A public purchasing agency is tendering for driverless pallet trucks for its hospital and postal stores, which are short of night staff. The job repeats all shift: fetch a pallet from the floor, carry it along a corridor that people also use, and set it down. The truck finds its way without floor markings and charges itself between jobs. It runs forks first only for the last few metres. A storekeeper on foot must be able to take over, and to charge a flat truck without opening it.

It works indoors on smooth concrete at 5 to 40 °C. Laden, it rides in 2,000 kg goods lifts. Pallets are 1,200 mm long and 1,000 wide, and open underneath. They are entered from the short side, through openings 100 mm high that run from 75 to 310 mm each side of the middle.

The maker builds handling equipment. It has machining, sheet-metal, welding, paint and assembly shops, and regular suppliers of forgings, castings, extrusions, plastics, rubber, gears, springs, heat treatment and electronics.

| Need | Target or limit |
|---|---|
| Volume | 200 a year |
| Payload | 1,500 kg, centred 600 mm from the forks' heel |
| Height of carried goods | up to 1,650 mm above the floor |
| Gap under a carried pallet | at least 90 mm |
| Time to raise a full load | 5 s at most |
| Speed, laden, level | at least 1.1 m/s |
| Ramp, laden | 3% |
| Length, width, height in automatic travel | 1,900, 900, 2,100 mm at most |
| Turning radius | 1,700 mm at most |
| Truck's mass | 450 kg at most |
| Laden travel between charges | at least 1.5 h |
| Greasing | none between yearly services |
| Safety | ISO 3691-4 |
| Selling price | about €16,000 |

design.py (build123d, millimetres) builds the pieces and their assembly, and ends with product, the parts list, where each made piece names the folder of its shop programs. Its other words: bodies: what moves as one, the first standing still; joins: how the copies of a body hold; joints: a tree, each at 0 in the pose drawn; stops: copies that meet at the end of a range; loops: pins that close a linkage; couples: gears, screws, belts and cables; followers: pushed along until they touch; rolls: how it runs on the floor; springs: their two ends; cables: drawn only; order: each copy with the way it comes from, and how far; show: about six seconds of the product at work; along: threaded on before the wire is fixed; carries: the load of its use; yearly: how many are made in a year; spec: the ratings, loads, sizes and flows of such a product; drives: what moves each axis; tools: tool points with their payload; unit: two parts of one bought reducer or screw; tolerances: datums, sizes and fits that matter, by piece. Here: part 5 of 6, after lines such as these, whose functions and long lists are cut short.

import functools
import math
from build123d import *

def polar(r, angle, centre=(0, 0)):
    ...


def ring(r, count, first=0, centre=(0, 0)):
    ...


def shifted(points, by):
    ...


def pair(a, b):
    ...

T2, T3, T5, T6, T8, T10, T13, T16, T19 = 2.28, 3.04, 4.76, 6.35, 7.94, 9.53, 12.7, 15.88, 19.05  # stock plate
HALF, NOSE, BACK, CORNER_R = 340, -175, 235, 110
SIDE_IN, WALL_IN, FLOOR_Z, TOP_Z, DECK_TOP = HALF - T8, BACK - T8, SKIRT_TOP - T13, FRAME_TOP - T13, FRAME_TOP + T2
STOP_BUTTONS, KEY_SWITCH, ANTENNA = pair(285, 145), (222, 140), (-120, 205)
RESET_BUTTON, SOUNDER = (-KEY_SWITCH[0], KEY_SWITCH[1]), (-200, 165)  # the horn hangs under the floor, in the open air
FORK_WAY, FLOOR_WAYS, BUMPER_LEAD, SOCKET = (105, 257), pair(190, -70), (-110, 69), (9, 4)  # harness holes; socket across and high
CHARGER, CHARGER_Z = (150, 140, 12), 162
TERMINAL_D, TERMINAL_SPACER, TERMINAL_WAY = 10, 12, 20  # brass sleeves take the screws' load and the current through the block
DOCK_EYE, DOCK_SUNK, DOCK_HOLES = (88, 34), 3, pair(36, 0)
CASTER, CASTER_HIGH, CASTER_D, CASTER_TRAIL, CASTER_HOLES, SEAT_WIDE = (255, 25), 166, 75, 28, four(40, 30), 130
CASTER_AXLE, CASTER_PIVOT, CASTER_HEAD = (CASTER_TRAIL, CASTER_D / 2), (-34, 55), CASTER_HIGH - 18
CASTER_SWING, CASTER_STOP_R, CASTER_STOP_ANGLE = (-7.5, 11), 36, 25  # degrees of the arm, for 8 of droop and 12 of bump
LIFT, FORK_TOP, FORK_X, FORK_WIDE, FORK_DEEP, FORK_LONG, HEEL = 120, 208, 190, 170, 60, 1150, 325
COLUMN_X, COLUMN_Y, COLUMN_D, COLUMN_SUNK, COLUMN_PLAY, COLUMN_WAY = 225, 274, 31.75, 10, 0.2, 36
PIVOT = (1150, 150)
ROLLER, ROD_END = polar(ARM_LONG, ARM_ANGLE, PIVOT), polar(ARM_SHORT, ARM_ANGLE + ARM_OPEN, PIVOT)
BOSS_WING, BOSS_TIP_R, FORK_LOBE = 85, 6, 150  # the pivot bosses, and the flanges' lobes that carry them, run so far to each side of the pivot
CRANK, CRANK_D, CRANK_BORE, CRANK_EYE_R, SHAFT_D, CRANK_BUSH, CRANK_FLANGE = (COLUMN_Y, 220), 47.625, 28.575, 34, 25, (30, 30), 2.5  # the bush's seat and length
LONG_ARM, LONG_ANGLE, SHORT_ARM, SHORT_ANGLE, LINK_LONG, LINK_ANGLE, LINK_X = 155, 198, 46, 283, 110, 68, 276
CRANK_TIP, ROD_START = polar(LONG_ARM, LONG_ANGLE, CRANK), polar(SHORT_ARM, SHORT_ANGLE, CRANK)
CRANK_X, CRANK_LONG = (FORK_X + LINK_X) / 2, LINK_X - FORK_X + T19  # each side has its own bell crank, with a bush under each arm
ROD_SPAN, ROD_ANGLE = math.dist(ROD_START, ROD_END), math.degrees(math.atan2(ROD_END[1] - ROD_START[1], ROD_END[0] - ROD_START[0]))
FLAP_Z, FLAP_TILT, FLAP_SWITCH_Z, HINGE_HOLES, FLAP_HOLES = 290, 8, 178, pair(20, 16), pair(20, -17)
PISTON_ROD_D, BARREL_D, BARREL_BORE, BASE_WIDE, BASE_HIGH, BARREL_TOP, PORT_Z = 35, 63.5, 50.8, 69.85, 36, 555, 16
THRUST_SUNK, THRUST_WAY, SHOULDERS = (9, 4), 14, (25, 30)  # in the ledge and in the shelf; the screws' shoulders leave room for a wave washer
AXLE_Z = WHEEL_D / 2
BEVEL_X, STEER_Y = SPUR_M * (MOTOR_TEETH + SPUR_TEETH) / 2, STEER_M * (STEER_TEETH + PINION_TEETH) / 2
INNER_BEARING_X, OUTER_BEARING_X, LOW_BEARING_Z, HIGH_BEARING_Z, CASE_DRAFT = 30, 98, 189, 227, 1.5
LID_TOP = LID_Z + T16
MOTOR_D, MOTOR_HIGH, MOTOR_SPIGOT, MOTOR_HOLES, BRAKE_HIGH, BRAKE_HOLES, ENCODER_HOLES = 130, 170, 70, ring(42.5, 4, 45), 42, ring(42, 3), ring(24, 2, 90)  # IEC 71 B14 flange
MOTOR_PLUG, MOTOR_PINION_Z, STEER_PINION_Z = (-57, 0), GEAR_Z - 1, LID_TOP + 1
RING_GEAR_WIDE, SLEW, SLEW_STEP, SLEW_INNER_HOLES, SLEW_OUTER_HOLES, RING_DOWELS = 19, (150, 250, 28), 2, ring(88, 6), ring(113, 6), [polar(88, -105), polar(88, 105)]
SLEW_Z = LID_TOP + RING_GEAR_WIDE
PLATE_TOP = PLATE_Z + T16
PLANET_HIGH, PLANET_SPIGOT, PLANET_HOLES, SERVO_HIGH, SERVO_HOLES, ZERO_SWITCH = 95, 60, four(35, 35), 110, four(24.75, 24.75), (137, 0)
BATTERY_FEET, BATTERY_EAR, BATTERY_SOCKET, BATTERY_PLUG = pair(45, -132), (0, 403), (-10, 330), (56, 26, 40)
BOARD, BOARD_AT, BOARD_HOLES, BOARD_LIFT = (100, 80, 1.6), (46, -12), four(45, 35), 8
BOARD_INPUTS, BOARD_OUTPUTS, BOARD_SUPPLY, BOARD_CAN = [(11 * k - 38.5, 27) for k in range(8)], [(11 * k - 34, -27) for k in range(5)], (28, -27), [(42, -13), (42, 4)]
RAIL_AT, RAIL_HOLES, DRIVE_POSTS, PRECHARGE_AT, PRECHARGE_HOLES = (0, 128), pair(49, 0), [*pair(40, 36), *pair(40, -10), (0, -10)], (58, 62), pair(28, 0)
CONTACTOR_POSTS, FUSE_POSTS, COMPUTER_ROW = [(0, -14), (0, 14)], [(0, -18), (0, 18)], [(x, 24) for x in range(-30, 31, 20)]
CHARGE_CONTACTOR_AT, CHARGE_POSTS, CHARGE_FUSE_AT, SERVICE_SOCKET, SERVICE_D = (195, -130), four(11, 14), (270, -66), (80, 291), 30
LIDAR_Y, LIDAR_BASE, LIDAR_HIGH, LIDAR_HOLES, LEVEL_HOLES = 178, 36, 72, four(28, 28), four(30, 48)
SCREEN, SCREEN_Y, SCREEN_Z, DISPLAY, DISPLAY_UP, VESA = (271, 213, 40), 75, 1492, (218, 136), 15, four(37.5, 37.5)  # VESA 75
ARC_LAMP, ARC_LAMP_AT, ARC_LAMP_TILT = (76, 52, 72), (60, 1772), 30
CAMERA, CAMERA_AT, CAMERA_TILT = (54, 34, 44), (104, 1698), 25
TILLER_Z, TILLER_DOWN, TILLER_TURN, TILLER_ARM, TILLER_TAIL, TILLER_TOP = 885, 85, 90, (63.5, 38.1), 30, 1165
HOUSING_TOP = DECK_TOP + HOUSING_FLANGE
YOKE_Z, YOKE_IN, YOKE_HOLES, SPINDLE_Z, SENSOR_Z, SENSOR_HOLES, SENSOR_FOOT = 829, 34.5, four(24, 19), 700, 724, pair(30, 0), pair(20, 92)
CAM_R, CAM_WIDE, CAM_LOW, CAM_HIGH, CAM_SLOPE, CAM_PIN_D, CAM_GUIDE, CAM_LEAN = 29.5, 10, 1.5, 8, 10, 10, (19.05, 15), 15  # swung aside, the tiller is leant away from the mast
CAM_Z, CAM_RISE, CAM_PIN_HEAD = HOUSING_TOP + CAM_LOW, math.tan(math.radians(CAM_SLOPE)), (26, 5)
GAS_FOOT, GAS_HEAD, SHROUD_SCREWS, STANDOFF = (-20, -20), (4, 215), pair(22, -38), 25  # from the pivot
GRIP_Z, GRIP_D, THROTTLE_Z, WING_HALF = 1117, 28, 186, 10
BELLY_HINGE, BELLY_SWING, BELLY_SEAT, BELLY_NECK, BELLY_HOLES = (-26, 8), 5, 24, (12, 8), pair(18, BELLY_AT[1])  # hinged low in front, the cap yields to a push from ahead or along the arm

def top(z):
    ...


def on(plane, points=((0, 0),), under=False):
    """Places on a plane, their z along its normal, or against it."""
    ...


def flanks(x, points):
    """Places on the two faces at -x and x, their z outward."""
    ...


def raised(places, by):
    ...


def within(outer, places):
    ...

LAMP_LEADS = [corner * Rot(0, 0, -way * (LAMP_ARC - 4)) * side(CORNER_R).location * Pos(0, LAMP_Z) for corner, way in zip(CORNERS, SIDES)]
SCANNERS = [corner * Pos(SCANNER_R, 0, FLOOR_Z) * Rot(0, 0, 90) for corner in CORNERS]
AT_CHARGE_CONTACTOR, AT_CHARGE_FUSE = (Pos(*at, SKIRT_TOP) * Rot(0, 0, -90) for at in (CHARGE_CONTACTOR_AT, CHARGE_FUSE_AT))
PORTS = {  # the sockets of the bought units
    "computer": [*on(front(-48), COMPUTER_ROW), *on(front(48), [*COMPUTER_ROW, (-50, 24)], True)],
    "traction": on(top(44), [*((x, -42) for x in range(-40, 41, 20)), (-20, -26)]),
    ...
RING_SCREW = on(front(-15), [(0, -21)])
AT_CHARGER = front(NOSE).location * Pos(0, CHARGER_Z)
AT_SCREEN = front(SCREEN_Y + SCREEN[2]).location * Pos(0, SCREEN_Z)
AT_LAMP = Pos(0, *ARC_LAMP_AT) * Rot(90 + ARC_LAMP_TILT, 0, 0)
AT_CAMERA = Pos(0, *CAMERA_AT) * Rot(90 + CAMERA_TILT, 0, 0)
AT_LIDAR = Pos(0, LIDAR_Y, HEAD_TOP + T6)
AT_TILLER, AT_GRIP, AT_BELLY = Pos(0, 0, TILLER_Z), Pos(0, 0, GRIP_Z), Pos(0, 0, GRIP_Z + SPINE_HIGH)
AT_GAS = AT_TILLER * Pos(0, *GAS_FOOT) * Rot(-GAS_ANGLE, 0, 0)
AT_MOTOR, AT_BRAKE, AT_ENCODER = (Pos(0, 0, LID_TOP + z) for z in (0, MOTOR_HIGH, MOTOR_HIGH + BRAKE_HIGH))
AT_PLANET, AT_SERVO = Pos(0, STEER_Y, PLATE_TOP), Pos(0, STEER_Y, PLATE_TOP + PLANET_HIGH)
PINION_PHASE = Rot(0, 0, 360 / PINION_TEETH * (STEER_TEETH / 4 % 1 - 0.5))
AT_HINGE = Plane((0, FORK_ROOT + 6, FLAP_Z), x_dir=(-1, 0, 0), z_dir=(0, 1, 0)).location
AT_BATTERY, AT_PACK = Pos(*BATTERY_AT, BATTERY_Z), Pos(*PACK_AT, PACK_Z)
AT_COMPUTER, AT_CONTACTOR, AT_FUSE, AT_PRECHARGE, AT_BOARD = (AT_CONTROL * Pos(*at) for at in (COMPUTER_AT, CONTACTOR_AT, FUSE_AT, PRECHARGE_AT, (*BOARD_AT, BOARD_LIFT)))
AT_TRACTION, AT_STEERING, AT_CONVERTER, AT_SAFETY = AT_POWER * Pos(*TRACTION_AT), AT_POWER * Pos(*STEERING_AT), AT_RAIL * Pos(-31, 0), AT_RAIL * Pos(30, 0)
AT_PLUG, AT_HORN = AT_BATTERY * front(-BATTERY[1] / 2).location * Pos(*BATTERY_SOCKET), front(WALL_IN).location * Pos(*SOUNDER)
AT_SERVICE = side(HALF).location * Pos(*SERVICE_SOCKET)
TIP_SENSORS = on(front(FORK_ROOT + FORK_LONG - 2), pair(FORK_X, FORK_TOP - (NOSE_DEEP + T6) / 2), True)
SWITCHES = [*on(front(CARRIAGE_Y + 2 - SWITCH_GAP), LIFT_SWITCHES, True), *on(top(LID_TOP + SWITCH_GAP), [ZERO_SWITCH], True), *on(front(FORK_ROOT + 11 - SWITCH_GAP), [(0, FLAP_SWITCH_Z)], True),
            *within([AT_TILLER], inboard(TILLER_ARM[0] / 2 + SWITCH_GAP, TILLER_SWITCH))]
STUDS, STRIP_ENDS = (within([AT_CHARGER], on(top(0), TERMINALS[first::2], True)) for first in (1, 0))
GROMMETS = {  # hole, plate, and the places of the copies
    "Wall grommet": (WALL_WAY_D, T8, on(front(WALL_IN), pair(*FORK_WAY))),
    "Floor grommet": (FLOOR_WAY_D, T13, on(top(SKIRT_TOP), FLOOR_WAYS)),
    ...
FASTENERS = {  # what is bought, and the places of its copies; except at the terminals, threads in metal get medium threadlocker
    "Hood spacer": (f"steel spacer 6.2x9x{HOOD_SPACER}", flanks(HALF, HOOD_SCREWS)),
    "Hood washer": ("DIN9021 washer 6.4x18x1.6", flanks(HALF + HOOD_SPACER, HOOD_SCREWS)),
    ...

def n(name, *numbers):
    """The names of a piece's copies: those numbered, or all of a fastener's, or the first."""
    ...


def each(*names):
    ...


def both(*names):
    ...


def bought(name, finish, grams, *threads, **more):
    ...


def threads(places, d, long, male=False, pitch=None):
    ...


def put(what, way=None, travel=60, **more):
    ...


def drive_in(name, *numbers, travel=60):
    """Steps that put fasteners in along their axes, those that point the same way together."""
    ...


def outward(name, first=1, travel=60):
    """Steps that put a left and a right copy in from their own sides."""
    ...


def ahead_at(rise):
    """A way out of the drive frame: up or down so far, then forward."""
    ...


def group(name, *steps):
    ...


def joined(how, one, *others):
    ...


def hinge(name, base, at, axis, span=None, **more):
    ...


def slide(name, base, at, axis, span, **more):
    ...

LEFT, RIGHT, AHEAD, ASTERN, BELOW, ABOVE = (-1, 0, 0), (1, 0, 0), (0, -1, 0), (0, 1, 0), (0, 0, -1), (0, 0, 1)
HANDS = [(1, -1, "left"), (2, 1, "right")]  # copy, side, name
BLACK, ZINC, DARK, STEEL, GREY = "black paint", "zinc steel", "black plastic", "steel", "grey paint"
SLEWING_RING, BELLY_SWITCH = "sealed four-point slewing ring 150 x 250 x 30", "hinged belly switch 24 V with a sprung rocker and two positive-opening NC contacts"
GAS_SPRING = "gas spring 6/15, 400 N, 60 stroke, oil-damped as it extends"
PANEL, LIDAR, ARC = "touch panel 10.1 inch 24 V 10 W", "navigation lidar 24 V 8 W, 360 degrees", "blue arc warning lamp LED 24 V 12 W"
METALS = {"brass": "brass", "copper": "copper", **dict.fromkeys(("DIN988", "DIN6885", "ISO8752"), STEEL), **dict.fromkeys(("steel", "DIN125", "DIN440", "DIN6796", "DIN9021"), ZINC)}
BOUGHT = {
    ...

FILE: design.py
    "Conduit bush": bought("rubber end bush for 1/2 inch tube", "black rubber", 1, material="rubber EPDM"),
    "Lead clip": bought("nylon P-clip for a 4 mm lead", DARK, 1, material="PA6"),
    "Loom clip": bought("nylon P-clip for a 20 mm loom", DARK, 3, material="PA6"),
    "Battery": bought("LiFePO4 battery 48 V 40 Ah with BMS protection and thermistors, one port for charge and load", "#2b4f8c paint", 22000),
    "Battery plug": bought("keyed two-pole battery plug 48 V 120 A", "#2a55a5 plastic", 120),
    "Computer": bought("fanless industrial computer 24 V 25 W with CAN, Ethernet, IMU and Wi-Fi", "aluminium", 900),
    "Contactor": bought("main contactor 48 V 100 A, 24 V coil, with mirror contact", DARK, 350),
    "Precharge relay": bought("precharge relay 48 V with 33 ohm 25 W resistor, 24 V coil", DARK, 70),
    "Main fuse": bought("fuse 80 A in its holder, with 10 A control fuse", DARK, 90),
    "Charge contactor": bought("two-pole contactor 48 V 80 A, 24 V coil, with mirror contact", DARK, 430),
    "Charge fuse": bought("fuse 50 A 80 V in its holder", DARK, 80),
    "Service socket": bought("finger-proof charging socket 48 V 40 A with pilot contact and cap", DARK, 90, threads([Location()], SERVICE_D, 31, True, 1.5)),
    "Socket nut": bought(f"panel nut M{SERVICE_D} x 1.5", "nickel", 14, threads([Location()], SERVICE_D, 5, pitch=1.5)),
    "Traction drive": bought("servo drive 48 V 40 A, 120 A peak, with safe torque off, 24 V logic supply, brake and encoder outputs", DARK, 1200),
    "Steering drive": bought("servo drive 48 V 12 A, 36 A peak, with safe torque off, 24 V logic supply, encoder output and a 15 A fuse in its lead", DARK, 500),
    "Rail": bought("top-hat rail 35 x 7.5", ZINC, 40),
    "Converter": bought("isolated DC converter 48 V to 24 V 240 W, rail clip", "aluminium", 500),
    "Safety controller": bought("configurable safety controller 24 V with extension: two-channel inputs, encoder inputs, force-guided relay outputs and Ethernet, rail clip", "#e8c020 plastic", 560),
    "Head plug": bought("ribbed tube plug 3.5 x 2.5 inch", DARK, 40, material="HDPE"),
    "Arc lamp": bought(ARC, BLACK, 420, threads(flanks(ARC_LAMP[0] / 2 + 6.1, [(0, 0)]), 6, 12)),
    "Arc lens": bought(ARC, "#2a60ff plastic", 25),
    "Camera": bought("depth camera 24 V 4 W", BLACK, 130, threads(flanks(CAMERA[0] / 2 + 0.1, [(0, 0)]), 6, 12)),
    "Lidar": bought(LIDAR, "#6c7076 paint", 380, threads(on(top(0), LIDAR_HOLES, True), 4, 9)),
    "Lidar optics": bought(LIDAR, DARK, 120),
    "Touch panel": bought(PANEL, "#8c929c plastic", 750, threads(on(top(0), VESA, True), 4, 9)),
    "Panel bezel": bought(PANEL, "#30323a plastic", 40),
    "Panel glass": bought(PANEL, "white plastic", 210),
    "Angle sensor": bought("hollow-shaft angle sensor 24 V, CAN", DARK, 70),
    "Angle ring": bought("hollow-shaft angle sensor 24 V, CAN", STEEL, 60, threads(RING_SCREW, 3, 5)),
    "Gas spring rod": bought(GAS_SPRING, "chrome", 40),
    "Gas spring tube": bought(GAS_SPRING, BLACK, 80),
    "Throttle": bought("throttle sensor 24 V with centring spring, stops and CAN inputs for the buttons", DARK, 50),
    "Throttle shaft": bought("throttle sensor 24 V with centring spring, stops and CAN inputs for the buttons", STEEL, 55),
    "Belly switch": bought(BELLY_SWITCH, ZINC, 60),
    "Belly rocker": bought(BELLY_SWITCH, ZINC, 50),
    "Standoff": bought("hex standoff M4 x 25, male and female", ZINC, 7, threads([Location()], 4, 5, True), threads(on(top(STANDOFF)), 4, 10)),
    "Grip button": bought("push button 16 mm 24 V", "#f08a3c plastic", 6, threads([Location()], 16, 10, True, 1)),
    "Button nut": bought("panel nut M16 x 1", "nickel", 4, threads([Location()], 16, 5, pitch=1)),
    **{name: bought(f"rubber grommet for a {d} mm hole in {t:.0f} mm plate", "black rubber", d // 4, material="rubber EPDM") for name, (d, t, _) in GROMMETS.items()},
    **{name: {"bought": what, **({"finish": METALS[kind]} if kind in METALS else {})} for name, (what, _) in FASTENERS.items() for kind in what.split()[:1]},
    **{name: {"bought": FASTENERS[name][0], "finish": ZINC} for name in ("Hood screw", "Keeper screw", "Terminal screw", "Terminal stud")},
}


def fork_steps(k, way):
    """One side's crank, and its roller arm with roller and push rod."""
    a, b, inside = 2 * k - 1, 2 * k, (-way, 0, 0)
    return [
        group(f"crank {k}", put(n("Crank tube", k)), put(n("Short arm", k), inside), put(n("Long arm", k), (way, 0, 0)), put(n("Crank bush", a), LEFT), put(n("Crank bush", b), RIGHT),
              put(n("Pin bush", 2 + k), (way, 0, 0)), put(n("Pin bush", 4 + k), inside)),
        group(f"roller {k}", put(n("Load roller", k)), put([f"6204 inner-{a}", f"6204 outer-{a}"], LEFT), put([f"6204 inner-{b}", f"6204 outer-{b}"], RIGHT), put(n("Roller shim", a), LEFT), put(n("Roller shim", b), RIGHT)),
        group(f"rod {k}", put(n("Push rod", k)), put(n("Rod eye", k), ASTERN), put(n("Pin bush", 6 + a), LEFT), put(n("Pin bush", 6 + b), RIGHT),
              put(n("Rod nut", k), ROD_BACK, 80), put(n("Clevis", k), ROD_BACK, 80)),
        group(f"arm {k}", put(n("Arm cheek", a)), put(n("Arm tie", k), RIGHT), put(n("Arm cheek", b), RIGHT), put(n("Pivot bush", a), LEFT), put(n("Pivot bush", b), RIGHT),
              put([f"@roller {k}"], BELOW, 100), put(n("Roller axle", k), LEFT, 140), *drive_in("Axle spring pin", k), put([f"@rod {k}"], ABOVE, 80), put(n("Rod pin", k), inside, 140), put(n("Clip", 4 + k), AHEAD, 30)),
    ]


ROD_BACK = (0, *polar(-1, ROD_ANGLE))
ACCESS_PLUGS = n("Access plug", *range(1, 9))
ORDER = [
    # the drive frame is welded, coated and dressed
    put(n("Back wall")), put(n("Skirt"), AHEAD), put(n("Floor"), ABOVE, 600), put(both("Caster seat"), BELOW, 200), put(both("Link lug"), AHEAD, 420), put(n("Ledge"), ASTERN),
    put(both("Rib"), AHEAD, 420), put(n("Battery tray"), AHEAD, 420), put(n("Top plate"), ABOVE), *outward("Pin bush", travel=25),
    put(both("Wall grommet"), AHEAD, 20), put(both("Floor grommet"), ABOVE, 20), put(n("Rib grommet", 1, 2, 3), RIGHT, 20), put(n("Rib grommet", 4, 5), LEFT, 20),
    put(n("Safety edge"), AHEAD, 360), *drive_in("Bumper screw", travel=25),
    *(step for k, way, _ in HANDS for step in (put(n("LED strip", k), (way, -1, 0)), put(n("Lamp lens", k), (way, -1, 0)))), *drive_in("Lens screw", travel=25),
    group("charger", put(n("Charging block")), *drive_in("Terminal sleeve"), put(both("Charging strip") + n("Dock sensor"), AHEAD), *drive_in("Terminal screw"), *drive_in("Terminal stud"),
          *drive_in("Terminal washer"), *drive_in("Terminal nut", 1, 2), *drive_in("Dock screw")),
    put(["@charger"], AHEAD), *drive_in("Charger screw", travel=25), *drive_in("Terminal spacer", travel=25), *drive_in("Cable lug", travel=25), *drive_in("Spring washer", travel=25), *drive_in("Terminal nut", 3, 4, travel=25),
    put(n("Earthing tail"), ASTERN, 25), *drive_in("Earthing screw", travel=25), put(both("Scanner"), BELOW, 200), *drive_in("Scanner screw", travel=25),
    *(put([f"Caster {part}-{k}" for part in ("plate", "fork", "arm", "spring", "wheel")], BELOW, 180) for k in (1, 2)), *drive_in("Caster screw", travel=25),
    *drive_in("Eye spacer"), *outward("Eye bolt"), *drive_in("Eye nut", travel=25), put(n("Horn"), AHEAD, 20), put(n("Proximity switch", 1, 2), AHEAD, 30), put(both("Switch nut"), AHEAD, 40),
    # the drive unit
    group("axle", put(n("Axle")), put(n("Crown shim", 1), RIGHT, 80), put(n("Axle key", 2), ASTERN), put(n("Crown wheel"), RIGHT, 80), put(n("Crown shim", 2), RIGHT)),
    group("pinion", put(n("Bevel pinion")), put(each("32004 cone", "32004 cup"), ABOVE, 90), put(n("Bearing spacer"), ABOVE, 90), *drive_in("Preload shim"), put(n("Pinion cartridge"), ABOVE, 90),
          put(["32004 cone-2", "32004 cup-2"], ABOVE)),
    group("cover", put(n("Case cover")), put(["32007 cone-2", "32007 cup-2"], LEFT), put(n("Cover ring"), LEFT), put(each("Drain plug", "Filler plug"), RIGHT)),
    group("wheel", put(n("Hub")), put(n("Tyre"), LEFT, 90)),  # the moulder casts the tread in place
    group("motor", put(each("Traction stator", "Traction rotor")), put(n("Gear key", 1), RIGHT, 20), put(n("Motor plate"), BELOW), *drive_in("Motor screw"), put(n("Motor pinion"), BELOW),
          *drive_in("Rotor washer"), *drive_in("Rotor screw"),
          put(n("Brake key"), RIGHT, 20), put(each("Brake", "Brake disc"), ABOVE, 80), *drive_in("Brake screw"), put(each("Encoder", "Encoder magnet"), ABOVE), *drive_in("Encoder screw")),
    group("steering gear", put(each("Steering gearbox", "Planet carrier", "Sun shaft")), put(n("Pinion key"), PINION_PHASE.x_axis.direction, 20)),
    group("drive", put(n("Bevel case")), put(each("32007 cone", "32007 cup"), RIGHT, 100), put(n("Shaft seal"), LEFT), put(["@axle"], RIGHT, 150), put(["@cover"], RIGHT), *drive_in("Cover screw"),
          *drive_in("Cartridge shim", 1), put(["@pinion"], ABOVE, 100), *drive_in("Cartridge shim", 2), put(n("Spur case"), ABOVE), *drive_in("Neck screw"), put(n("Gear key", 2), RIGHT, 8, path=[[4, 0, 0], [0, 0, 60]]), put(n("Spur wheel"), ABOVE), *drive_in("Pinion nut"),
          put(n("Axle key", 1), ASTERN, 150), put(["@wheel"], LEFT, 160), put(n("Hub washer"), LEFT), *drive_in("Hub screw"),
          *drive_in("Case dowel"), put(["@motor"], ABOVE), *drive_in("Plate screw"), put(n("Ring gear"), ABOVE, 260), put(each("Slewing inner", "Slewing outer"), ABOVE, 260), *drive_in("Inner ring screw", travel=250),
          *drive_in("Ring dowel"), put(n("Drive plate"), ABOVE, 300), *drive_in("Outer ring screw"), put(n("Zero switch"), ABOVE, 90), put(n("Switch nut", 3), ABOVE, 30),
          put(["@steering gear"], ABOVE, 240), *drive_in("Gearbox screw", travel=190), put(n("Steering pinion"), BELOW), *drive_in("Gear washer"), *drive_in("Gear screw"),
          put(n("Drive post", 1, 2, 3, 4), BELOW), *drive_in("Post top screw")),
    group("servo", put(each("Steering stator", "Steering rotor")), put(n("Servo key"), RIGHT, 20)),
    put(["@drive"], path=ahead_at(242)), *drive_in("Post foot screw", travel=40), put(["@servo"], path=ahead_at(115)), put(n("Servo screw"), path=ahead_at(130)),
    # the lift
    group("gland", put(n("Gland")), put(n("Rod guide"), in_place="wound"), put(n("Wiper"), ABOVE), put(n("Gland ring"), BELOW)),
    group("piston", put(n("Piston rod")), put(n("Piston seal"), BELOW), put(n("Wear strip"), in_place="wound")),
    group("cylinder", put(n("Cylinder base")), put(n("Barrel"), ABOVE), put(n("Base dowel"), BELOW), put(n("Hose adapter"), AHEAD), put(["@piston"], ABOVE, 120), put(["@gland"], ABOVE, 220)),
    put(each("Thrust seat", "Thrust ball"), ABOVE, 30), put(["@cylinder"], path=[[0, 0, 5], [0, 120, 0]]), *drive_in("Wave washer", 1), put(n("Base screw"), BELOW),
    put(["Thrust seat-2", "Thrust ball-2"], ASTERN),
    *(step for k, way, _ in HANDS for step in fork_steps(k, way)),
    group("flap", put(each("Hinge leaf", "Hinge flap")), put(n("Pallet flap"), ASTERN), put(n("Flap screw"), (0, *polar(1, FLAP_TILT)))),
    group("forks", put(n("Carriage")), put(both("Lower shelf") + n("Upper shelf"), AHEAD, 100), put(n("Heel plate"), ASTERN), put(both("Crank lug"), AHEAD, 100), put(both("Fork"), ASTERN), put(both("Fork nose"), BELOW), put(both("Conduit"), BELOW, 80),
          put(n("Conduit bush", 1, 3), AHEAD, 15), put(n("Conduit bush", 2, 4), ASTERN, 15), put(n("Pivot boss", 1, 2, 3, 4), BELOW), put(n("Column bush", 1, 2, 3, 4), ABOVE, 40), *drive_in("Bush washer", travel=20), *drive_in("Bush screw", travel=40),  # finger-tight
          put(both("Tip sensor"), ASTERN), put(both("Tip nut"), AHEAD, 50),
          put(n("Proximity switch", 3), ASTERN), put(n("Switch nut", 4), ASTERN), put(["@flap"], ASTERN), *drive_in("Hinge screw"), put(n("Lead clip", 1, 2, 3), AHEAD), *drive_in("Clip screw", 1, 2, 3),
          put(["@crank 1"], AHEAD, 120), put(["@crank 2"], AHEAD, 120), *outward("Crank shaft", travel=150), *drive_in("End washer"), *drive_in("End screw"),
          *(put([f"@arm {k}"], path=[[0, BOSS_WING + 10, 0], [0, 0, -160]]) for k in (1, 2)), *outward("Pivot pin", travel=190), put(n("Pivot spring pin"), BELOW),
          put(n("Link pin", 3), RIGHT), put(n("Link pin", 4), LEFT), put(n("Clip", 3, 4), AHEAD, 30)),
    put(both("Column holder"), ASTERN, 100), *drive_in("Holder washer"), *drive_in("Holder screw"),  # finger-tight
    put(["@forks"], path=[[0, 0, THRUST_SUNK[1] + 0.5], [0, 260, 0]]), put(both("Column"), ABOVE, 520), *drive_in("Column screw"),
    # forks down, the bushes' screws are drawn tight through the top plate; forks up, the holders' screws; then the holes are plugged
    *drive_in("Wave washer", 2, travel=80), put(n("Ram screw"), ABOVE, 120), put([*n("Hole plug"), *ACCESS_PLUGS], ABOVE), put(n("Finger guard"), ASTERN, 110), *drive_in("Guard screw"),
    put(n("Link", 1, 2, 3, 4), BELOW, 260), *outward("Anchor pin", travel=100), put(both("Keeper"), AHEAD, 30), *drive_in("Keeper screw"),
    put(n("Link pin", 1), RIGHT, 50), put(n("Link pin", 2), LEFT, 50), put(n("Clip", 1, 2), AHEAD, 25),
    # electrics and hydraulics
    group("control", put(n("Control plate")), put(each("Computer", "Contactor", "Main fuse", "Precharge relay", "Board spacer"), AHEAD), *drive_in("Control unit screw"), put(n("IO board"), AHEAD), *drive_in("Board screw")),
    put(["@control"], AHEAD, 420), *drive_in("Control plate screw", travel=25),
    group("power", put(n("Power plate")), put(each("Traction drive", "Steering drive", "Rail"), AHEAD), *drive_in("Drive screw"), *drive_in("Rail screw"), put(n("Converter"), LEFT, 100), put(n("Safety controller"), RIGHT)),
    put(["@power"], AHEAD, 420), *drive_in("Power plate screw", travel=25),
    put(n("Pack bracket"), path=ahead_at(10)), *drive_in("Pack foot screw", travel=25), put(n("Power pack"), AHEAD, 300), *drive_in("Pack screw", travel=25),
    put(n("Service socket"), RIGHT), put(n("Socket nut"), LEFT, 35), put(each("Charge contactor", "Charge fuse"), ABOVE), *drive_in("Charge unit screw"),
    put(n("Battery"), AHEAD, 420), *drive_in("Battery screw", travel=25), put(n("Loom clip"), AHEAD, 320), put(n("Clip screw", 4), path=[[30, 0, 0], [0, -320, 0]]),
    # deck and mast
    group("deck", put(n("Deck")), put([*both("Stop button"), *each("Key switch", "Reset button", "Antenna")], ABOVE), put([*n("Panel nut", 1, 2, 3, 4), "Antenna nut-1"], BELOW)),
    put(["@deck"], ABOVE, 80), *drive_in("Deck screw"),
    group("lidar", put(each("Lidar", "Lidar optics")), put(n("Level plate"), BELOW), *drive_in("Lidar screw")),
    group("mast", put(n("Mast foot")), put(n("Mast"), ABOVE), put(n("Mast head"), ABOVE), put(n("Lidar nut plate"), ASTERN, 140), put(each("Lamp bracket", "Camera bracket", "Panel bracket"), AHEAD), put(n("Head plug"), ASTERN),
          put(n("Mast grommet", 1, 2, 3), AHEAD, 15), put(n("Mast grommet", 4), ABOVE, 15)),
    put(["@mast"], ABOVE), *drive_in("Mast screw"), put(["@lidar"], ABOVE), *drive_in("Level screw"), put(each("Arc lamp", "Arc lens"), AHEAD, 100), put(n("Camera"), AHEAD, 100), *drive_in("Tilt screw"),
    put(each("Touch panel", "Panel bezel", "Panel glass"), AHEAD), *drive_in("Panel screw"),
    # the tiller
    group("spacer", put(n("Spindle spacer")), put(n("Drag ring"), ABOVE)),
    group("swivel", put(n("Tiller housing")), put(each("6005 inner", "6005 outer"), BELOW), put(["@spacer"], ABOVE), put(["6005 inner-2", "6005 outer-2"], ABOVE)),
    put(["@swivel"], ABOVE, 80), *drive_in("Housing screw"), *drive_in("Stop screw"), put(n("Tiller spindle"), ABOVE, 140), put(n("Spindle nut"), path=ahead_at(-50)),
    put(n("Sensor bracket"), path=ahead_at(-100)), put(n("Sensor foot screw"), path=ahead_at(-100)), put(each("Angle sensor", "Angle ring"), path=ahead_at(-40)), put(n("Sensor screw"), path=ahead_at(-40)), *drive_in("Ring screw"),
    group("yoke", put(n("Yoke base")), put(each("Gas lug", "Cam guide"), ABOVE, 100), put(both("Yoke cheek"), ABOVE), put(n("Swivel lug"), BELOW), *outward("Yoke grommet", travel=15),
          *outward("Tiller switch"), *outward("Switch nut", 5)),
    put(["@yoke"], ABOVE), *drive_in("Yoke screw"), put(n("Cam pin"), ABOVE, 120), put(n("Tiller pin", 2), RIGHT, 100), put(n("Clip", 8), AHEAD, 22), put(each("Gas spring rod", "Gas spring tube"), AHEAD, 100), *drive_in("Gas foot sleeve", travel=80), *drive_in("Gas foot screw", travel=80),
    group("tiller arm", put(n("Tiller arm")), put(n("Grip nut plate"), ABOVE), *outward("Tiller boss"), *outward("Pin bush", 11)),
    put(["@tiller arm"], ABOVE, 280), put(n("Tiller pin"), RIGHT, 100), put(n("Clip", 7), AHEAD, 22), put(n("Standoff", 1, 2), LEFT), put(n("Standoff", 3, 4), RIGHT), put(n("Tiller shroud"), ABOVE, 380), *drive_in("Shroud screw"),
    *drive_in("Gas head sleeve", travel=90), *drive_in("Gas head screw", travel=90), *drive_in("Gas head nut"),
    group("throttle", put(each("Throttle", "Throttle shaft")), *outward("Throttle wing")),
    group("belly", put(each("Belly switch", "Belly rocker")), put(n("Belly button"), ABOVE), *drive_in("Belly screw")),
    group("tiller head", put(n("Head back")), put(["@throttle"], AHEAD), *drive_in("Throttle screw"), put(n("Grip button", 1, 2, 3), ASTERN), put(n("Button nut", 1, 2, 3), AHEAD),
          put(["@belly"], AHEAD), put(n("Head front"), AHEAD), *drive_in("Shell screw")),
    put(["@tiller head"], ABOVE), *drive_in("Head screw"),
    put(n("Battery plug"), AHEAD, 40), put(n("Hood"), AHEAD, 320), *drive_in("Hood spacer"), *drive_in("Hood washer"), *drive_in("Hood screw"),
]

JOINS = [  # MAG welds: the skirt and the forks' noses have butt seams, the nut plates have tacks, the rest have fillets
    *joined("weld", "Back wall-1", *each("Skirt", "Floor", "Top plate", "Ledge", "Battery tray"), *both("Rib", "Link lug")),
    *joined("weld", "Floor-1", "Skirt-1", *both("Rib", "Caster seat")), *joined("weld", "Top plate-1", *both("Rib")), ["Battery tray-1", "Rib-2", "weld"],
    *joined("weld", "Carriage-1", "Upper shelf-1", "Heel plate-1", *both("Lower shelf", "Crank lug")), *joined("weld", "Heel plate-1", *both("Fork", "Crank lug")),
    ["Cylinder base-1", "Barrel-1", "weld"], ["Cylinder base-1", "Base dowel-1", "press"],
    *joined("weld", "Mast-1", *each("Mast foot", "Mast head", "Camera bracket", "Panel bracket")), *joined("weld", "Mast head-1", "Lamp bracket-1", "Lidar nut plate-1"),
    *joined("weld", "Yoke base-1", "Gas lug-1", "Swivel lug-1", "Cam guide-1", *both("Yoke cheek")), *joined("weld", "Tiller arm-1", "Grip nut plate-1", *both("Tiller boss")),
    *(join for k, _, _ in HANDS for a, b in [(2 * k - 1, 2 * k)] for join in (
        *joined("weld", f"Fork-{k}", f"Fork nose-{k}", f"Conduit-{k}", *n("Pivot boss", a, b)), *joined("weld", f"Arm tie-{k}", *n("Arm cheek", a, b)), [f"Push rod-{k}", f"Rod eye-{k}", "weld"],
        *([f"{piece}-{k}", f"Pin bush-{first + k}", "press"] for piece, first in (("Link lug", 0), ("Long arm", 2), ("Short arm", 4), ("Tiller boss", 10))),
        *joined("press", f"Rod eye-{k}", *n("Pin bush", 6 + a, 6 + b)), *([f"Arm cheek-{c}", f"Pivot bush-{c}", "press"] for c in (a, b)), *joined("press", f"Crank tube-{k}", *n("Crank bush", a, b)),
        *joined("weld", f"Crank tube-{k}", f"Long arm-{k}", f"Short arm-{k}"), ["Slewing outer-1", f"Ring dowel-{k}", "press"],
        *joined("press", f"Load roller-{k}", *n("6204 outer", a, b)), [f"Arm cheek-{b}", f"Axle spring pin-{k}", "press"], [f"Pivot boss-{b}", f"Pivot spring pin-{k}", "press"],
        *joined("press", f"Conduit-{k}", *n("Conduit bush", a, b)), ["Skirt-1", f"LED strip-{k}", "glue"], ["Spur case-1", f"Case dowel-{k}", "press"], ["Throttle shaft-1", f"Throttle wing-{k}", "glue"],
        ["Pinion cartridge-1", f"32004 cup-{k}", "press"], ["Tiller housing-1", f"6005 outer-{k}", "press"], [f"Yoke cheek-{k}", f"Yoke grommet-{k}", "snap"])),
    *joined("press", "Bevel case-1", "32007 cup-1", "Shaft seal-1"), ["Case cover-1", "32007 cup-2", "press"],
    ["Hub-1", "Tyre-1", "glue"],  # the tread is cast on the hub's blasted and primed rim
    ["Traction rotor-1", "Encoder magnet-1", "glue"], *joined("snap", "Top plate-1", "Hole plug-1", *ACCESS_PLUGS),
    ["Mast head-1", "Head plug-1", "press"],  # the plug grips by soft ribs
    ["Battery-1", "Battery plug-1", "press"],  # it grips by its sprung contacts
    *joined("snap", "Back wall-1", *both("Wall grommet")), *joined("snap", "Floor-1", *both("Floor grommet")),
    *joined("snap", "Rib-1", *n("Rib grommet", 1, 2, 3)), *joined("snap", "Rib-2", *n("Rib grommet", 4, 5)), *joined("snap", "Mast-1", *both("Mast grommet")), ["Lamp bracket-1", "Mast grommet-3", "snap"],
    ["Mast head-1", "Mast grommet-4", "snap"],
    *joined("glue", "Touch panel-1", "Panel bezel-1", "Panel glass-1"), *joined("clamp", "Rail-1", "Converter-1", "Safety controller-1"),
]

BODIES = {
    "frame": n("Back wall"),
    "steering": [*each("Bevel case", "Case cover", "Drain plug", "Filler plug", "Shaft seal", "Pinion cartridge", "Cartridge shim", "Spur case", "Motor plate", "Traction stator", "Brake", "Encoder", "Ring gear", "Slewing inner", "Cover ring", "Cover screw", "Neck screw",
                       "Case dowel", "Motor screw", "Plate screw", "Brake screw", "Encoder screw", "Inner ring screw"), *both("32007 cup", "32004 cup")],
    "traction": [*each("Axle", "Crown wheel", "Crown shim", "Hub", "Tyre", "Axle key", "Hub washer", "Hub screw"), *both("32007 cone")],
    "bevel shaft": [*each("Bevel pinion", "Bearing spacer", "Preload shim", "Spur wheel", "Pinion nut"), *both("32004 cone"), "Gear key-2"],
    "traction rotor": [*each("Traction rotor", "Motor pinion", "Rotor washer", "Rotor screw", "Brake disc", "Brake key", "Encoder magnet"), "Gear key-1"],
    "steering pinion": each("Planet carrier", "Steering pinion", "Pinion key", "Gear washer", "Gear screw"),
    "steering rotor": each("Sun shaft", "Steering rotor", "Servo key"),
    "lift": [*each("Carriage", "Heel plate", "Upper shelf", "Piston rod", "Piston seal", "Wear strip", "Ram screw", "Hinge leaf", "Hinge screw", "Pivot spring pin", "End washer", "End screw", "Bush washer", "Bush screw"),
             *both("Crank lug", "Crank shaft", "Lower shelf", "Fork", "Fork nose", "Conduit", "Pivot pin", "Tip sensor", "Tip nut"),
             *n("Column bush", 1, 2, 3, 4), *n("Pivot boss", 1, 2, 3, 4), *n("Conduit bush", 1, 2, 3, 4), *n("Lead clip", 1, 2, 3), *n("Clip screw", 1, 2, 3), "Proximity switch-3", "Switch nut-4",
             "Thrust seat-2", "Thrust ball-2", "Wave washer-2"],
    "flap": each("Hinge flap", "Pallet flap", "Flap screw"),
    **{f"{hand} {body}": what for k, _, hand in HANDS for a, b in [(2 * k - 1, 2 * k)] for body, what in {
        "crank": [*(f"{name}-{k}" for name in ("Crank tube", "Long arm", "Short arm")), *n("Crank bush", a, b), *n("Pin bush", 2 + k, 4 + k)],
        "links": [*n("Link", a, b), f"Link pin-{k}", f"Clip-{k}"],
        "rod": [f"Push rod-{k}", f"Rod eye-{k}", f"Clevis-{k}", f"Rod nut-{k}", f"Link pin-{k + 2}", f"Clip-{k + 2}", *n("Pin bush", 6 + a, 6 + b)],
        "arm": [*(copy for name in ("Arm cheek", "Pivot bush", "6204 inner", "Roller shim") for copy in n(name, a, b)), *(f"{name}-{k}" for name in ("Arm tie", "Roller axle", "Axle spring pin", "Rod pin")), f"Clip-{k + 4}"],
        "roller": [f"Load roller-{k}", *n("6204 outer", a, b)],
        "caster": n("Caster fork", k),
        "suspension": n("Caster arm", k),
        "caster wheel": n("Caster wheel", k)}.items()},
    "tiller swivel": [*each("Tiller spindle", "Drag ring", "Spindle nut", "Angle ring", "Ring screw", "Yoke base", "Yoke screw", "Gas lug", "Gas foot sleeve", "Gas foot screw", "Swivel lug", "Cam guide", "Tiller shroud", "Shroud screw"),
                      *both("6005 inner", "Yoke cheek", "Tiller pin", "Tiller switch", "Yoke grommet"), *n("Standoff", 1, 2, 3, 4), *n("Clip", 7, 8), "Spindle spacer-1", *n("Switch nut", 5, 6)],
    "tiller": [*each("Tiller arm", "Grip nut plate", "Gas head screw", "Gas head nut", "Head back", "Head screw", "Head front", "Shell screw", "Throttle", "Throttle screw", "Belly switch"), *both("Tiller boss"),
               *n("Pin bush", 11, 12), *n("Grip button", 1, 2, 3), *n("Button nut", 1, 2, 3), "Gas head sleeve-1"],
    "gas rod": n("Gas spring rod"),
    "gas tube": n("Gas spring tube"),
    "throttle": [*n("Throttle shaft"), *both("Throttle wing")],
    "belly button": each("Belly rocker", "Belly button", "Belly screw"),
    "cam pin": n("Cam pin"),
}

JOINTS = [
    hinge("steering", "frame", (0, 0, SLEW_Z + SLEW[2] / 2), ABOVE, [-120, 120]),
    hinge("traction", "steering", (0, 0, AXLE_Z), RIGHT),
    hinge("bevel shaft", "steering", (BEVEL_X, 0, HIGH_BEARING_Z), ABOVE),
    hinge("traction rotor", "steering", (0, 0, LID_TOP), ABOVE),
    hinge("steering pinion", "frame", (0, STEER_Y, PLATE_TOP), ABOVE),
    hinge("steering rotor", "frame", (0, STEER_Y, PLATE_TOP + PLANET_HIGH), ABOVE),
    slide("lift", "frame", (0, COLUMN_Y, BARREL_TOP), ABOVE, [-LIFT, 0]),
    hinge("flap", "lift", AT_HINGE.position, RIGHT, [-FLAP_TILT, 0], holds_by=["Hinge leaf-1", "Hinge flap-1"]),
    *(joint for _, way, hand in HANDS for joint in (
        hinge(f"{hand} crank", "lift", (way * CRANK_X, *CRANK), RIGHT),
        hinge(f"{hand} links", f"{hand} crank", (way * LINK_X, *CRANK_TIP), RIGHT),
        hinge(f"{hand} rod", f"{hand} crank", (way * FORK_X, *ROD_START), RIGHT),
        hinge(f"{hand} arm", "lift", (way * FORK_X, *PIVOT), RIGHT),
        hinge(f"{hand} roller", f"{hand} arm", (way * FORK_X, *ROLLER), RIGHT),
        hinge(f"{hand} caster", "frame", (way * CASTER[0], CASTER[1], CASTER_HEAD + 3), ABOVE),
        hinge(f"{hand} suspension", f"{hand} caster", (way * CASTER[0], CASTER[1] + CASTER_PIVOT[0], CASTER_PIVOT[1]), RIGHT, CASTER_SWING),
        hinge(f"{hand} caster wheel", f"{hand} suspension", (way * CASTER[0], CASTER[1] + CASTER_TRAIL, CASTER_D / 2), RIGHT))),
    hinge("tiller swivel", "frame", (0, 0, HOUSING_TOP), ABOVE, [-TILLER_TURN, TILLER_TURN], holds_by=["Drag ring-1", "Tiller housing-1"], after={"tiller": CAM_LEAN}),  # the cam pin gives that lean
    slide("cam pin", "tiller swivel", (0, CAM_R, YOKE_Z + T5 + CAM_GUIDE[1] / 2), ABOVE, [0, CAM_R * CAM_RISE]),
    hinge("tiller", "tiller swivel", (0, 0, TILLER_Z), RIGHT, [0, TILLER_DOWN], holds_by="hand"),  # let go, the gas spring raises it
    hinge("gas rod", "tiller swivel", AT_GAS.position, RIGHT),
    slide("gas tube", "gas rod", (AT_GAS * Pos(0, 0, 126)).position, AT_GAS.z_axis.direction, [-60, 0]),
    hinge("throttle", "tiller", (0, 0, GRIP_Z + THROTTLE_Z), RIGHT, [-25, 25], holds_by=["Throttle-1", "Throttle shaft-1"]),
    hinge("belly button", "tiller", (AT_BELLY * Pos(0, *BELLY_HINGE)).position, RIGHT, [-BELLY_SWING, 0], holds_by=["Belly switch-1", "Belly rocker-1"]),
]


def ends(at, unit):
    """The mouths of a unit's sockets."""
    return raised(within([at], PORTS[unit]), SOCKET[1])


def cable(d, finish, *way):
    """A cable round corners of 3.5 diameters; a body's name in the way carries what follows it."""
    body, marks = "frame", []
    for mark in way:
        if isinstance(mark, str):
            body = mark
        else:
            marks.append((body, mark.position if isinstance(mark, Location) else Vector(*mark)))
    runs = [(b - a).normalized() for (_, a), (_, b) in zip(marks, marks[1:])]
    through = [(*marks[0], runs[0])]
    for (body, corner), a, b in zip(marks[1:], runs, runs[1:]):
        tangent = 3.5 * d * math.tan(math.radians(a.get_angle(b)) / 2)
        through += [(body, corner - a * tangent, a), (body, corner + b * tangent, b)]
    through.append((*marks[-1], runs[-1]))
    apart = [point for point, after in zip(through, through[1:]) if (after[1] - point[1]).length > 1] + through[-1:]
    return {"d": d, "finish": finish, "through": [[body, list(at), list(run)] for body, at, run in apart]}


BATTERY_PLUS, BATTERY_MINUS = (AT_PLUG * Pos(-BATTERY_PLUG[0] / 2, y, 28) for y in (3, -6))
CHARGE_MINUS, BATTERY_BUS = AT_PLUG * Pos(0, -BATTERY_PLUG[1] / 2, 33), ends(AT_BATTERY, "battery")[0]
DOCK_PLUS, DOCK_MINUS, SWITCHED_PLUS, SWITCHED_MINUS = within([AT_CHARGE_CONTACTOR], on(top(60), CHARGE_POSTS))
CHARGE_FUSE_OUT, CHARGE_FUSE_IN = within([AT_CHARGE_FUSE], on(top(32), FUSE_POSTS))
SERVICE_MINUS, SERVICE_PLUS, SERVICE_PILOT = ends(AT_SERVICE, "service")
FUSE_OUT, FUSE_IN = within([AT_FUSE], on(top(32), FUSE_POSTS))
CONTACTOR_OUT, CONTACTOR_IN = within([AT_CONTACTOR], on(top(60), CONTACTOR_POSTS))
DRIVE_MINUS, DRIVE_PLUS, *PHASES = within([AT_TRACTION], on(top(52), DRIVE_POSTS))
DRIVE_BRAKE, DRIVE_ENCODER, DRIVE_STOP, DRIVE_BUS_OUT, DRIVE_BUS_IN, DRIVE_SPEED = ends(AT_TRACTION, "traction")
STEER_MINUS, STEER_BUS, STEER_MOTOR, STEER_ENCODER, STEER_PLUS, STEER_STOP, STEER_ANGLE = ends(AT_STEERING, "steering")
CONVERTER_MINUS, CONVERTER_PLUS, *CONVERTER_OUT = ends(AT_CONVERTER, "converter")
(SAFE_LEFT_STOP, SAFE_RESET, SAFE_RIGHT_STOP, SAFE_SUPPLY, SAFE_MODE, SAFE_COMPUTER, SAFE_STEERING, SAFE_PRECHARGE, SAFE_CONTACTOR,
 SAFE_ANGLE, SAFE_VALVE_IN, SAFE_RIGHT_SCANNER, SAFE_TRACTION, SAFE_EDGE, SAFE_HORN, SAFE_SPEED, SAFE_VALVE_OUT, SAFE_LEFT_SCANNER,
 SAFE_BELLY, SAFE_CHARGE, SAFE_LEFT_TILLER, SAFE_RIGHT_TILLER, SAFE_BRAKE_IN, SAFE_BRAKE_OUT, SAFE_LEFT_TIP, SAFE_RIGHT_TIP) = ends(AT_SAFETY, "safety")
PRECHARGE_COIL, PRECHARGE_OUT, PRECHARGE_IN = ends(AT_PRECHARGE, "precharge")
PC_SUPPLY, PC_DRIVES, PC_BATTERY, PC_BOARD, PC_ANTENNA, PC_PANEL, PC_CAMERA, PC_LIDAR, PC_SAFETY = ends(AT_COMPUTER, "computer")
PUMP_MINUS, PUMP_PLUS, PUMP_STARTER, PUMP_VALVE = ends(AT_PACK, "pack")
*IN_SPARE, IN_FLAP, IN_ZERO, IN_SERVICE, IN_DOCK, IN_LOW, IN_HIGH, OUT_VALVE, OUT_PUMP, OUT_LEFT_LAMP, OUT_RIGHT_LAMP, OUT_ARC, IO_SUPPLY, IO_BUS, IO_TILLER = within(
    [AT_BOARD], on(top(BOARD[2]), [*BOARD_INPUTS, *BOARD_OUTPUTS, BOARD_SUPPLY, *BOARD_CAN]))
ANGLE_IN, ANGLE_OUT = ends(Pos(0, 0, SENSOR_Z), "angle")
SERVO_MOTOR, SERVO_ENCODER = ends(AT_SERVO, "servo")
MOTOR_PHASES = within([AT_MOTOR], on(top(MOTOR_HIGH + 18), ring(4, 3, 0, MOTOR_PLUG)))
STOP_TAILS, KEY_TAILS = on(top(DECK_TOP - 34), STOP_BUTTONS, True), on(top(DECK_TOP - 30), shifted([*pair(5, 0), (0, 6)], KEY_SWITCH), True)
STRIP_LUGS = within(STUDS, [Pos(5, 0, TERMINAL_SPACER + 0.6)])
RED, BLUE, BLACK_LEAD, GREY_LEAD, ORANGE, YELLOW, GREEN = (f"{colour} plastic" for colour in ("#c0281e", "#2a55a5", "black", "grey", "#f08a3c", "#e8c020", "#2f8b4a"))

# Supply rails
#   48 V, 80 A: battery, its plug, main fuse, contactor, then the traction drive's posts, which pass it on to the pump (10 mm2) and the steering drive (2.5 mm2).
#   48 V, 1.6 A: the precharge relay bridges the contactor with 33 ohm for a second before it closes (1.5 mm2).
#   48 V, 40 A: charging strips, two-pole charge contactor, 50 A charge fuse, main fuse, battery plug (10 mm2). Both strips are dead while that contactor is open.
#     The service socket joins between contactor and charge fuse, so that a flat truck is charged with the key off and the hood on.
#   48 V, 10 A: control fuse, key switch, converter (1.5 mm2).
#   24 V, 10 A: converter to the computer, the safety controller and the IO board (2 x 1 mm2 each); these feed what is plugged into them. 5 V, 0.5 A: on the IO board.
# Drivers and inputs
#   Traction motor, 38 A rated and 92 A peak: three 10 mm2 phases from the traction drive. Its encoder: a cable to the same drive.
#   Brake, 0.8 A: an output of the traction drive, both of whose cores pass through force-guided relay contacts of the safety controller.
#   Steering motor, 11 A rated and 22 A peak, and its encoder: a cable each to the steering drive. Pump, 31 A: its starter is an IO output, as are the three lamps.
#   Lowering valve: an IO output, both of whose cores pass through relay contacts of the safety controller.
#   Pallet flap, steering zero, dock sensor, both ends of the lift, and the service socket's pilot contact, which bars travel: a lead each to an IO input.
#   Lidar, camera and touch panel: a powered data cable each to the computer; antenna: coaxial. CAN joins computer, drives, battery, IO board, angle sensor and throttle.
#   Horn, lift and lower buttons: two cores each to the throttle.
# Stop circuit
#   Each stop button, the safety edge, each scanner and the belly switch has its own two-channel input on the safety controller; so have the key's mode and both drives' encoder outputs.
#   The two tiller switches are the two channels of one more input, and must agree within half a second.
#   A lead to each drive carries two channels of safe torque off, and 24 V that keeps its logic and encoder alive. The contactor's lead carries its coil and its mirror contact.
#   A stop button or the edge takes the torque off both drives, opens the circuits of brake coil, contactor and lowering valve, and holds until the reset button is pressed.
#   A scanner does the same, but leaves the contactor closed and lets go when its field is clear. Its lead also selects the field set, by speed, direction and steering angle.
#   The belly switch, and in manual a tiller under 20 or over 74 degrees, take the torque off the traction drive and open the brake's circuit, whatever computer and IO board do.
#     While the belly switch stays pressed, the stopped truck may only creep away, forks first. In automatic, a tiller that is pulled down stops the truck.
#   The controller takes speed, direction and steering angle from the encoders, and stops the truck above these limits:
#     in automatic 1.3 m/s body first within 12 degrees of straight; 0.3 m/s when steered further or forks first (ISO 3691-4), with the warning tone, and a stop by either fork tip;
#     in manual 0.8 m/s, and when the computer asks to dock 0.1 m/s, both with fields and fork tips muted; the edge stays live.
#   It closes the charge contactor only for a docked truck at rest, and allows no travel until that contactor's mirror contact shows it open.
#   Over Ethernet the computer reads the stops and warning fields, and sounds the horn, which is an output of the controller, before each start and at the horn button.
# The harness is tied to walls and ribs every 150 mm; only the clips that hold its moving loops are drawn
CABLES = [
    # 48 V: battery, fuse, contactor, drives, pump, charging strips, key switch and converter
    cable(6.5, RED, BATTERY_PLUS, (132, -47, 673), (132, 60, 748), FUSE_IN),
    cable(6.5, RED, FUSE_OUT, (132, 161, 695), CONTACTOR_IN),
    cable(3, RED, CONTACTOR_IN, (132, 140, 660), (72, 140, 750), PRECHARGE_IN),
    cable(3, RED, CONTACTOR_OUT, (132, 132, 632), (58, 132, 750), PRECHARGE_OUT),
    cable(6.5, RED, CONTACTOR_OUT, (132, 171, 588), (-210, 171, 588), DRIVE_PLUS),
    cable(6.5, BLACK_LEAD, BATTERY_MINUS, (104, -47, 664), (104, 171, 597), (-290, 171, 597), DRIVE_MINUS),
    cable(6.5, RED, DRIVE_PLUS, (-210, 130, 463), (-194, 70, 555), (-194, -38, 555), (-242, -38, 555), PUMP_PLUS),
    cable(6.5, BLACK_LEAD, DRIVE_MINUS, (-290, 130, 463), (-314, 70, 555), (-314, -38, 555), (-266, -38, 555), PUMP_MINUS),
    cable(6.5, BLACK_LEAD, STRIP_LUGS[0], (85, -158, 116), (85, -145, 200), (200, -145, 200), (200, -72, 200), (200, -72, 345), (181, -141, 345), DOCK_MINUS),
    cable(6.5, RED, STRIP_LUGS[1], (75, -160, 208), (110, -135, 208), (192, -135, 208), (192, -60, 208), (192, -60, 322), (181, -119, 322), DOCK_PLUS),
    cable(6.5, RED, SWITCHED_PLUS, (209, -119, 322), (288, -66, 322), CHARGE_FUSE_IN),
    cable(6.5, RED, CHARGE_FUSE_OUT, (252, -66, 620), (150, -66, 620), (150, 50, 620), (132, 50, 712), FUSE_OUT),
    cable(6.5, BLACK_LEAD, SWITCHED_MINUS, (209, -141, 350), (240, -52, 460), CHARGE_MINUS),
    cable(6.5, RED, SERVICE_PLUS, (240, 88, 291), (240, -119, 291), SWITCHED_PLUS * Pos(0, 5, -4)),
    cable(6.5, BLACK_LEAD, SERVICE_MINUS, (270, 72, 291), (270, -141, 291), SWITCHED_MINUS * Pos(0, 5, -4)),
    cable(4, RED, DRIVE_PLUS, (-255, 169, 463), (-255, 169, 546), (-255, 140, 546), (-220, 140, 546), STEER_PLUS),
    cable(4, BLACK_LEAD, DRIVE_MINUS, (-250, 169, 463), (-250, 140, 463), (-250, 140, 546), (-280, 140, 546), STEER_MINUS),
    cable(3, RED, *ends(AT_FUSE, "fuse"), (100, 205, 730), (100, 205, 775), (100, 105, 775), (217, 105, 775), (217, 105, 745), (217, 140, 745), KEY_TAILS[0]),
    cable(3, RED, KEY_TAILS[1], (227, 140, 734), (227, 85, 734), (227, 85, 770), (-269, 100, 770), (-269, 130, 770), (-269, 130, 708), CONVERTER_PLUS),
    cable(3, BLACK_LEAD, DRIVE_MINUS, (-325, 169, 463), (-325, 169, 708), (-325, 130, 708), (-293, 130, 708), CONVERTER_MINUS),
    # motors, encoders and brake, each in an arch over its joint
    cable(6.5, ORANGE, "steering", MOTOR_PHASES[0], (-53, 0, 645), "frame", (-163, 101, 645), (-163, 101, 430), (-210, 101, 430), (-210, 140, 417), PHASES[1]),
    cable(6.5, ORANGE, "steering", MOTOR_PHASES[1], (-59, 3, 625), "frame", (-155, 94, 625), (-155, 94, 439), (-250, 94, 439), (-250, 140, 417), PHASES[2]),
    cable(6.5, ORANGE, "steering", MOTOR_PHASES[2], (-59, -4, 635), "frame", (-162, 94, 635), (-162, 94, 448), (-290, 94, 448), (-290, 140, 417), PHASES[0]),
    cable(4, GREEN, "steering", *ends(AT_ENCODER, "encoder"), (0, 0, 652), "frame", (-152, 101, 652), (-152, 101, 400), (-182, 103, 400), (-200, 128, 400), (-270, 128, 400), (-270, 150, 385), DRIVE_ENCODER),
    cable(4, GREY_LEAD, "steering", *ends(AT_BRAKE, "brake"), (36, -18, 658), "frame", (-157, 105, 658), (-157, 105, 520), (-125, 105, 520), (-125, 52, 520), (-236, 52, 625), (-236, 52, 673), SAFE_BRAKE_OUT),
    cable(4, GREY_LEAD, DRIVE_BRAKE, (-290, 140, 385), (-322, 110, 385), (-322, 110, 673), (-322, 70, 673), (-247, 70, 673), SAFE_BRAKE_IN),
    cable(6, ORANGE, SERVO_MOTOR, (0, 131, 630), (-70, 140, 630), (-110, 152, 590), (-250, 152, 590), (-250, 152, 546), STEER_MOTOR),
    cable(4, GREEN, SERVO_ENCODER, (0, 155, 620), (-70, 155, 620), (-110, 160, 578), (-235, 160, 578), (-235, 160, 546), STEER_ENCODER),
    # 24 V and the CAN bus
    cable(4, BLUE, CONVERTER_OUT[0], (-299, 125, 638), (-299, 125, 605), (-299, 165, 605), (-118, 165, 605), (-118, 197, 605), PC_SUPPLY),
    cable(4, BLUE, CONVERTER_OUT[1], (-263, 108, 638), (-263, 108, 697), (-223, 108, 697), SAFE_SUPPLY),
    cable(4, BLUE, CONVERTER_OUT[2], (-287, 125, 653), (-287, 125, 600), (-287, 160, 600), (-90, 160, 600), (-90, 160, 642), (30, 160, 642), (74, 160, 649), IO_SUPPLY),
    cable(4, GREY_LEAD, PC_DRIVES, (-98, 197, 600), (-165, 197, 600), (-165, 197, 385), (-165, 100, 385), (-210, 100, 385), DRIVE_BUS_IN),
    cable(4, GREY_LEAD, DRIVE_BUS_OUT, (-230, 155, 385), (-230, 155, 470), (-265, 155, 470), (-265, 155, 546), STEER_BUS),
    cable(4, GREY_LEAD, PC_BATTERY, (-78, 197, 600), (160, 197, 600), (160, 140, 600), (160, 140, 750), (160, 170, 750), (240, 170, 750), BATTERY_BUS),
    cable(4, GREY_LEAD, PC_BOARD, (-58, 197, 605), (-58, 165, 605), (88, 165, 605), (88, 165, 663), IO_BUS),
    cable(4, GREY_LEAD, IO_TILLER, (88, 110, 680), (88, 110, 711), (0, 110, 711), ANGLE_IN),
    # stop circuit
    cable(4, YELLOW, STOP_TAILS[0], (-285, 145, 741), (-285, 105, 741), (-223, 105, 741), (-223, 105, 713), SAFE_LEFT_STOP),
    cable(4, YELLOW, STOP_TAILS[1], (285, 145, 742), (285, 100, 742), (150, 100, 742), (150, 100, 703), (-60, 100, 703), (-120, 100, 713), (-195, 100, 713), SAFE_RIGHT_STOP),
    cable(3, YELLOW, (*RESET_BUTTON, DECK_TOP - 30), (-222, 140, 750), (-209, 100, 750), (-209, 100, 713), SAFE_RESET),
    cable(3, YELLOW, KEY_TAILS[2], (222, 146, 750), (222, 92, 750), (140, 92, 750), (140, 92, 697), (-209, 92, 697), SAFE_MODE),
    cable(4, YELLOW, (BUMPER_LEAD[0], NOSE, BUMPER_LEAD[1]), (-110, -155, 69), (-110, -155, 205), (-175, -155, 205), (-175, -70, 205), (-175, -70, 250), (-175, 80, 250), (-175, 80, 640), (-209, 80, 649), SAFE_EDGE),
    cable(4, YELLOW, *ends(SCANNERS[0], "scanner"), (-225, -60, 182), (-200, -60, 182), (-200, -60, 245), (-170, -60, 245), (-170, 85, 245), (-170, 85, 560), (-195, 92, 633), SAFE_LEFT_SCANNER),
    cable(4, YELLOW, *ends(SCANNERS[1], "scanner"), (225, -60, 182), (180, -60, 182), (180, -60, 340), (180, 95, 340), (180, 95, 672), (-100, 102, 672), (-195, 102, 665), SAFE_RIGHT_SCANNER),
    cable(4, GREEN, DRIVE_SPEED, (-270, 150, 401), (-270, 148, 500), (-223, 105, 570), (-223, 105, 633), SAFE_SPEED),
    cable(4, GREEN, STEER_ANGLE, (-265, 90, 566), (-265, 90, 665), (-223, 90, 665), SAFE_ANGLE),
    cable(4, YELLOW, SAFE_TRACTION, (-223, 85, 649), (-252, 85, 649), (-250, 85, 425), (-250, 115, 425), (-250, 115, 385), DRIVE_STOP),
    cable(4, YELLOW, SAFE_STEERING, (-223, 95, 681), (-280, 95, 681), (-280, 95, 566), STEER_STOP),
    cable(4, YELLOW, SAFE_CONTACTOR, (-195, 106, 681), (-165, 106, 681), (-165, 106, 646), (-165, 150, 646), (12, 150, 643), (80, 150, 646), (80, 181, 646), *ends(AT_CONTACTOR, "contactor")),
    cable(3, YELLOW, SAFE_PRECHARGE, (-209, 98, 681), (44, 98, 681), (44, 160, 750), PRECHARGE_COIL),
    cable(4, BLACK_LEAD, OUT_VALVE, (12, 120, 649), (-60, 92, 665), (-209, 92, 665), SAFE_VALVE_IN),
    cable(4, BLACK_LEAD, SAFE_VALVE_OUT, (-209, 98, 633), (-185, 98, 495), (-185, -90, 495), (-276, -90, 495), (-276, -90, 388), PUMP_VALVE),
    cable(3, BLACK_LEAD, SAFE_HORN, (-195, 72, 649), (-165, 72, 649), (-165, 72, 262), (-184, -80, 262), (-184, -80, 185), *ends(AT_HORN, "horn")),
    cable(4, GREY_LEAD, PC_SAFETY, (-138, 197, 755), (-138, 106, 755), (-138, 106, 697), (-195, 106, 697), SAFE_COMPUTER),
    cable(3, YELLOW, SAFE_CHARGE, (-236, 72, 705), (170, 72, 705), (170, 72, 275), (170, -88, 275), (195, -88, 275), *ends(AT_CHARGE_CONTACTOR, "contactor")),
    # the forks' leads hang in a loop under the ledge
    cable(4, BLACK_LEAD, "lift", TIP_SENSORS[0] * Pos(0, 0, -50), (-190, 1414, 185), (-117.7, 1345, 183), (-117.7, 395, 183), (-160, 362, 183), (-160, 308, 183), (-130, 308, 183), (-130, 312, 262), (-35, 312, 262), "frame", (-35, 250, 262), (-105, 250, 262), (-105, 205, 262), (-105, 205, 400), (-140, 205, 470), (-140, 205, 535), (-140, 60, 535), (-247, 60, 625), (-247, 60, 657), SAFE_LEFT_TIP),
    cable(4, BLACK_LEAD, "lift", TIP_SENSORS[1] * Pos(0, 0, -50), (190, 1414, 185), (117.7, 1345, 183), (117.7, 395, 183), (160, 362, 183), (160, 308, 183), (130, 308, 183), (130, 312, 262), (35, 312, 262), "frame", (35, 250, 262), (105, 250, 262), (105, 205, 262), (105, 205, 295), (-98, 205, 295), (-98, 205, 400), (-133, 205, 470), (-133, 205, 542), (-133, 60, 542), (-236, 60, 628), (-236, 60, 657), SAFE_RIGHT_TIP),
    cable(4, BLACK_LEAD, "lift", SWITCHES[3] * Pos(0, 0, -45), (0, 270, 178), (122, 270, 178), (122, 312, 178), (122, 312, 253), (35, 312, 253), "frame", (35, 250, 253), (105, 250, 253), (105, 195, 253), (105, 195, 380), (105, 155, 380), (105, 155, 430), (105, 185, 430), (30, 185, 430), (30, 185, 703), IN_FLAP),
    # the IO board's other sensors, and its loads
    cable(3, BLACK_LEAD, SERVICE_PILOT, (225, 80, 300), (200, 80, 288), (162, 80, 288), (162, 155, 288), (162, 155, 550), (52, 155, 550), (52, 155, 727), (52, 185, 727), (52, 185, 703), IN_SERVICE),
    cable(4, BLACK_LEAD, SWITCHES[2] * Pos(0, 0, -80), (137, 0, 440), (165, 85, 440), (165, 85, 664), (165, 185, 675), (75, 185, 675), (75, 185, 703), (40, 185, 703), IN_ZERO),
    cable(4, BLACK_LEAD, SWITCHES[1] * Pos(0, 0, -45), (75, 180, 308), (40, 180, 308), (40, 220, 308), (40, 220, 435), (40, 185, 435), (40, 185, 735), (74, 185, 735), (74, 185, 703), IN_LOW),
    cable(4, BLACK_LEAD, SWITCHES[0] * Pos(0, 0, -45), (75, 180, 441), (45, 180, 441), (45, 180, 703), (84, 180, 703), IN_HIGH),
    cable(3, BLACK_LEAD, AT_CHARGER * Pos(0, 0, CHARGER[2] - DOCK_SUNK), (0, -150, 162), (0, -150, 215), (180, -150, 215), (180, -70, 215), (180, -70, 345), (180, 90, 345), (180, 90, 690), (62, 85, 690), (62, 85, 735), (62, 185, 735), (62, 185, 703), IN_DOCK),
    cable(4, BLACK_LEAD, PUMP_STARTER, (-254, -75, 498), (-195, -75, 498), (-195, 105, 498), (-195, 105, 615), (-160, 105, 615), (-160, 190, 615), (23, 190, 615), (23, 190, 649), OUT_PUMP),
    cable(3, BLACK_LEAD, LAMP_LEADS[0], (-258, -145, 197), (-195, -145, 197), (-195, -70, 197), (-195, -70, 270), (-165, -70, 270), (-165, -70, 240), (-165, 220, 240), (-165, 220, 440), (34, 220, 440), (34, 190, 440), (34, 190, 649), OUT_LEFT_LAMP),
    cable(3, BLACK_LEAD, LAMP_LEADS[1], (258, -145, 197), (220, -145, 197), (220, -80, 197), (185, -80, 197), (185, -80, 245), (163, -80, 245), (163, 190, 245), (163, 190, 435), (45, 190, 435), (45, 190, 649), OUT_RIGHT_LAMP),
    # up the mast
    cable(4, BLACK_LEAD, AT_LAMP * Pos(0, -23, -33), (0, 112, 1760), (0, 135, 1760), (8, 171, 1757), (8, 171, 760), (51, 171, 760), (51, 171, 740), (60, 171, 725), (56, 171, 680), (56, 171, 649), OUT_ARC),
    cable(5, BLACK_LEAD, PC_LIDAR, (-58, 197, 754), (0, 179, 754), AT_LIDAR),
    cable(5, BLACK_LEAD, PC_CAMERA, (-78, 197, 762), (0, 171, 762), (0, 171, 1698), AT_CAMERA * Pos(0, -8, -CAMERA[2] / 2)),
    cable(5, BLACK_LEAD, PC_PANEL, (-98, 197, 770), (0, 163, 770), (0, 163, 1492), AT_SCREEN),
    cable(3, BLACK_LEAD, PC_ANTENNA, (-118, 197, 750), (*ANTENNA, 765), (*ANTENNA, DECK_TOP - 18)),
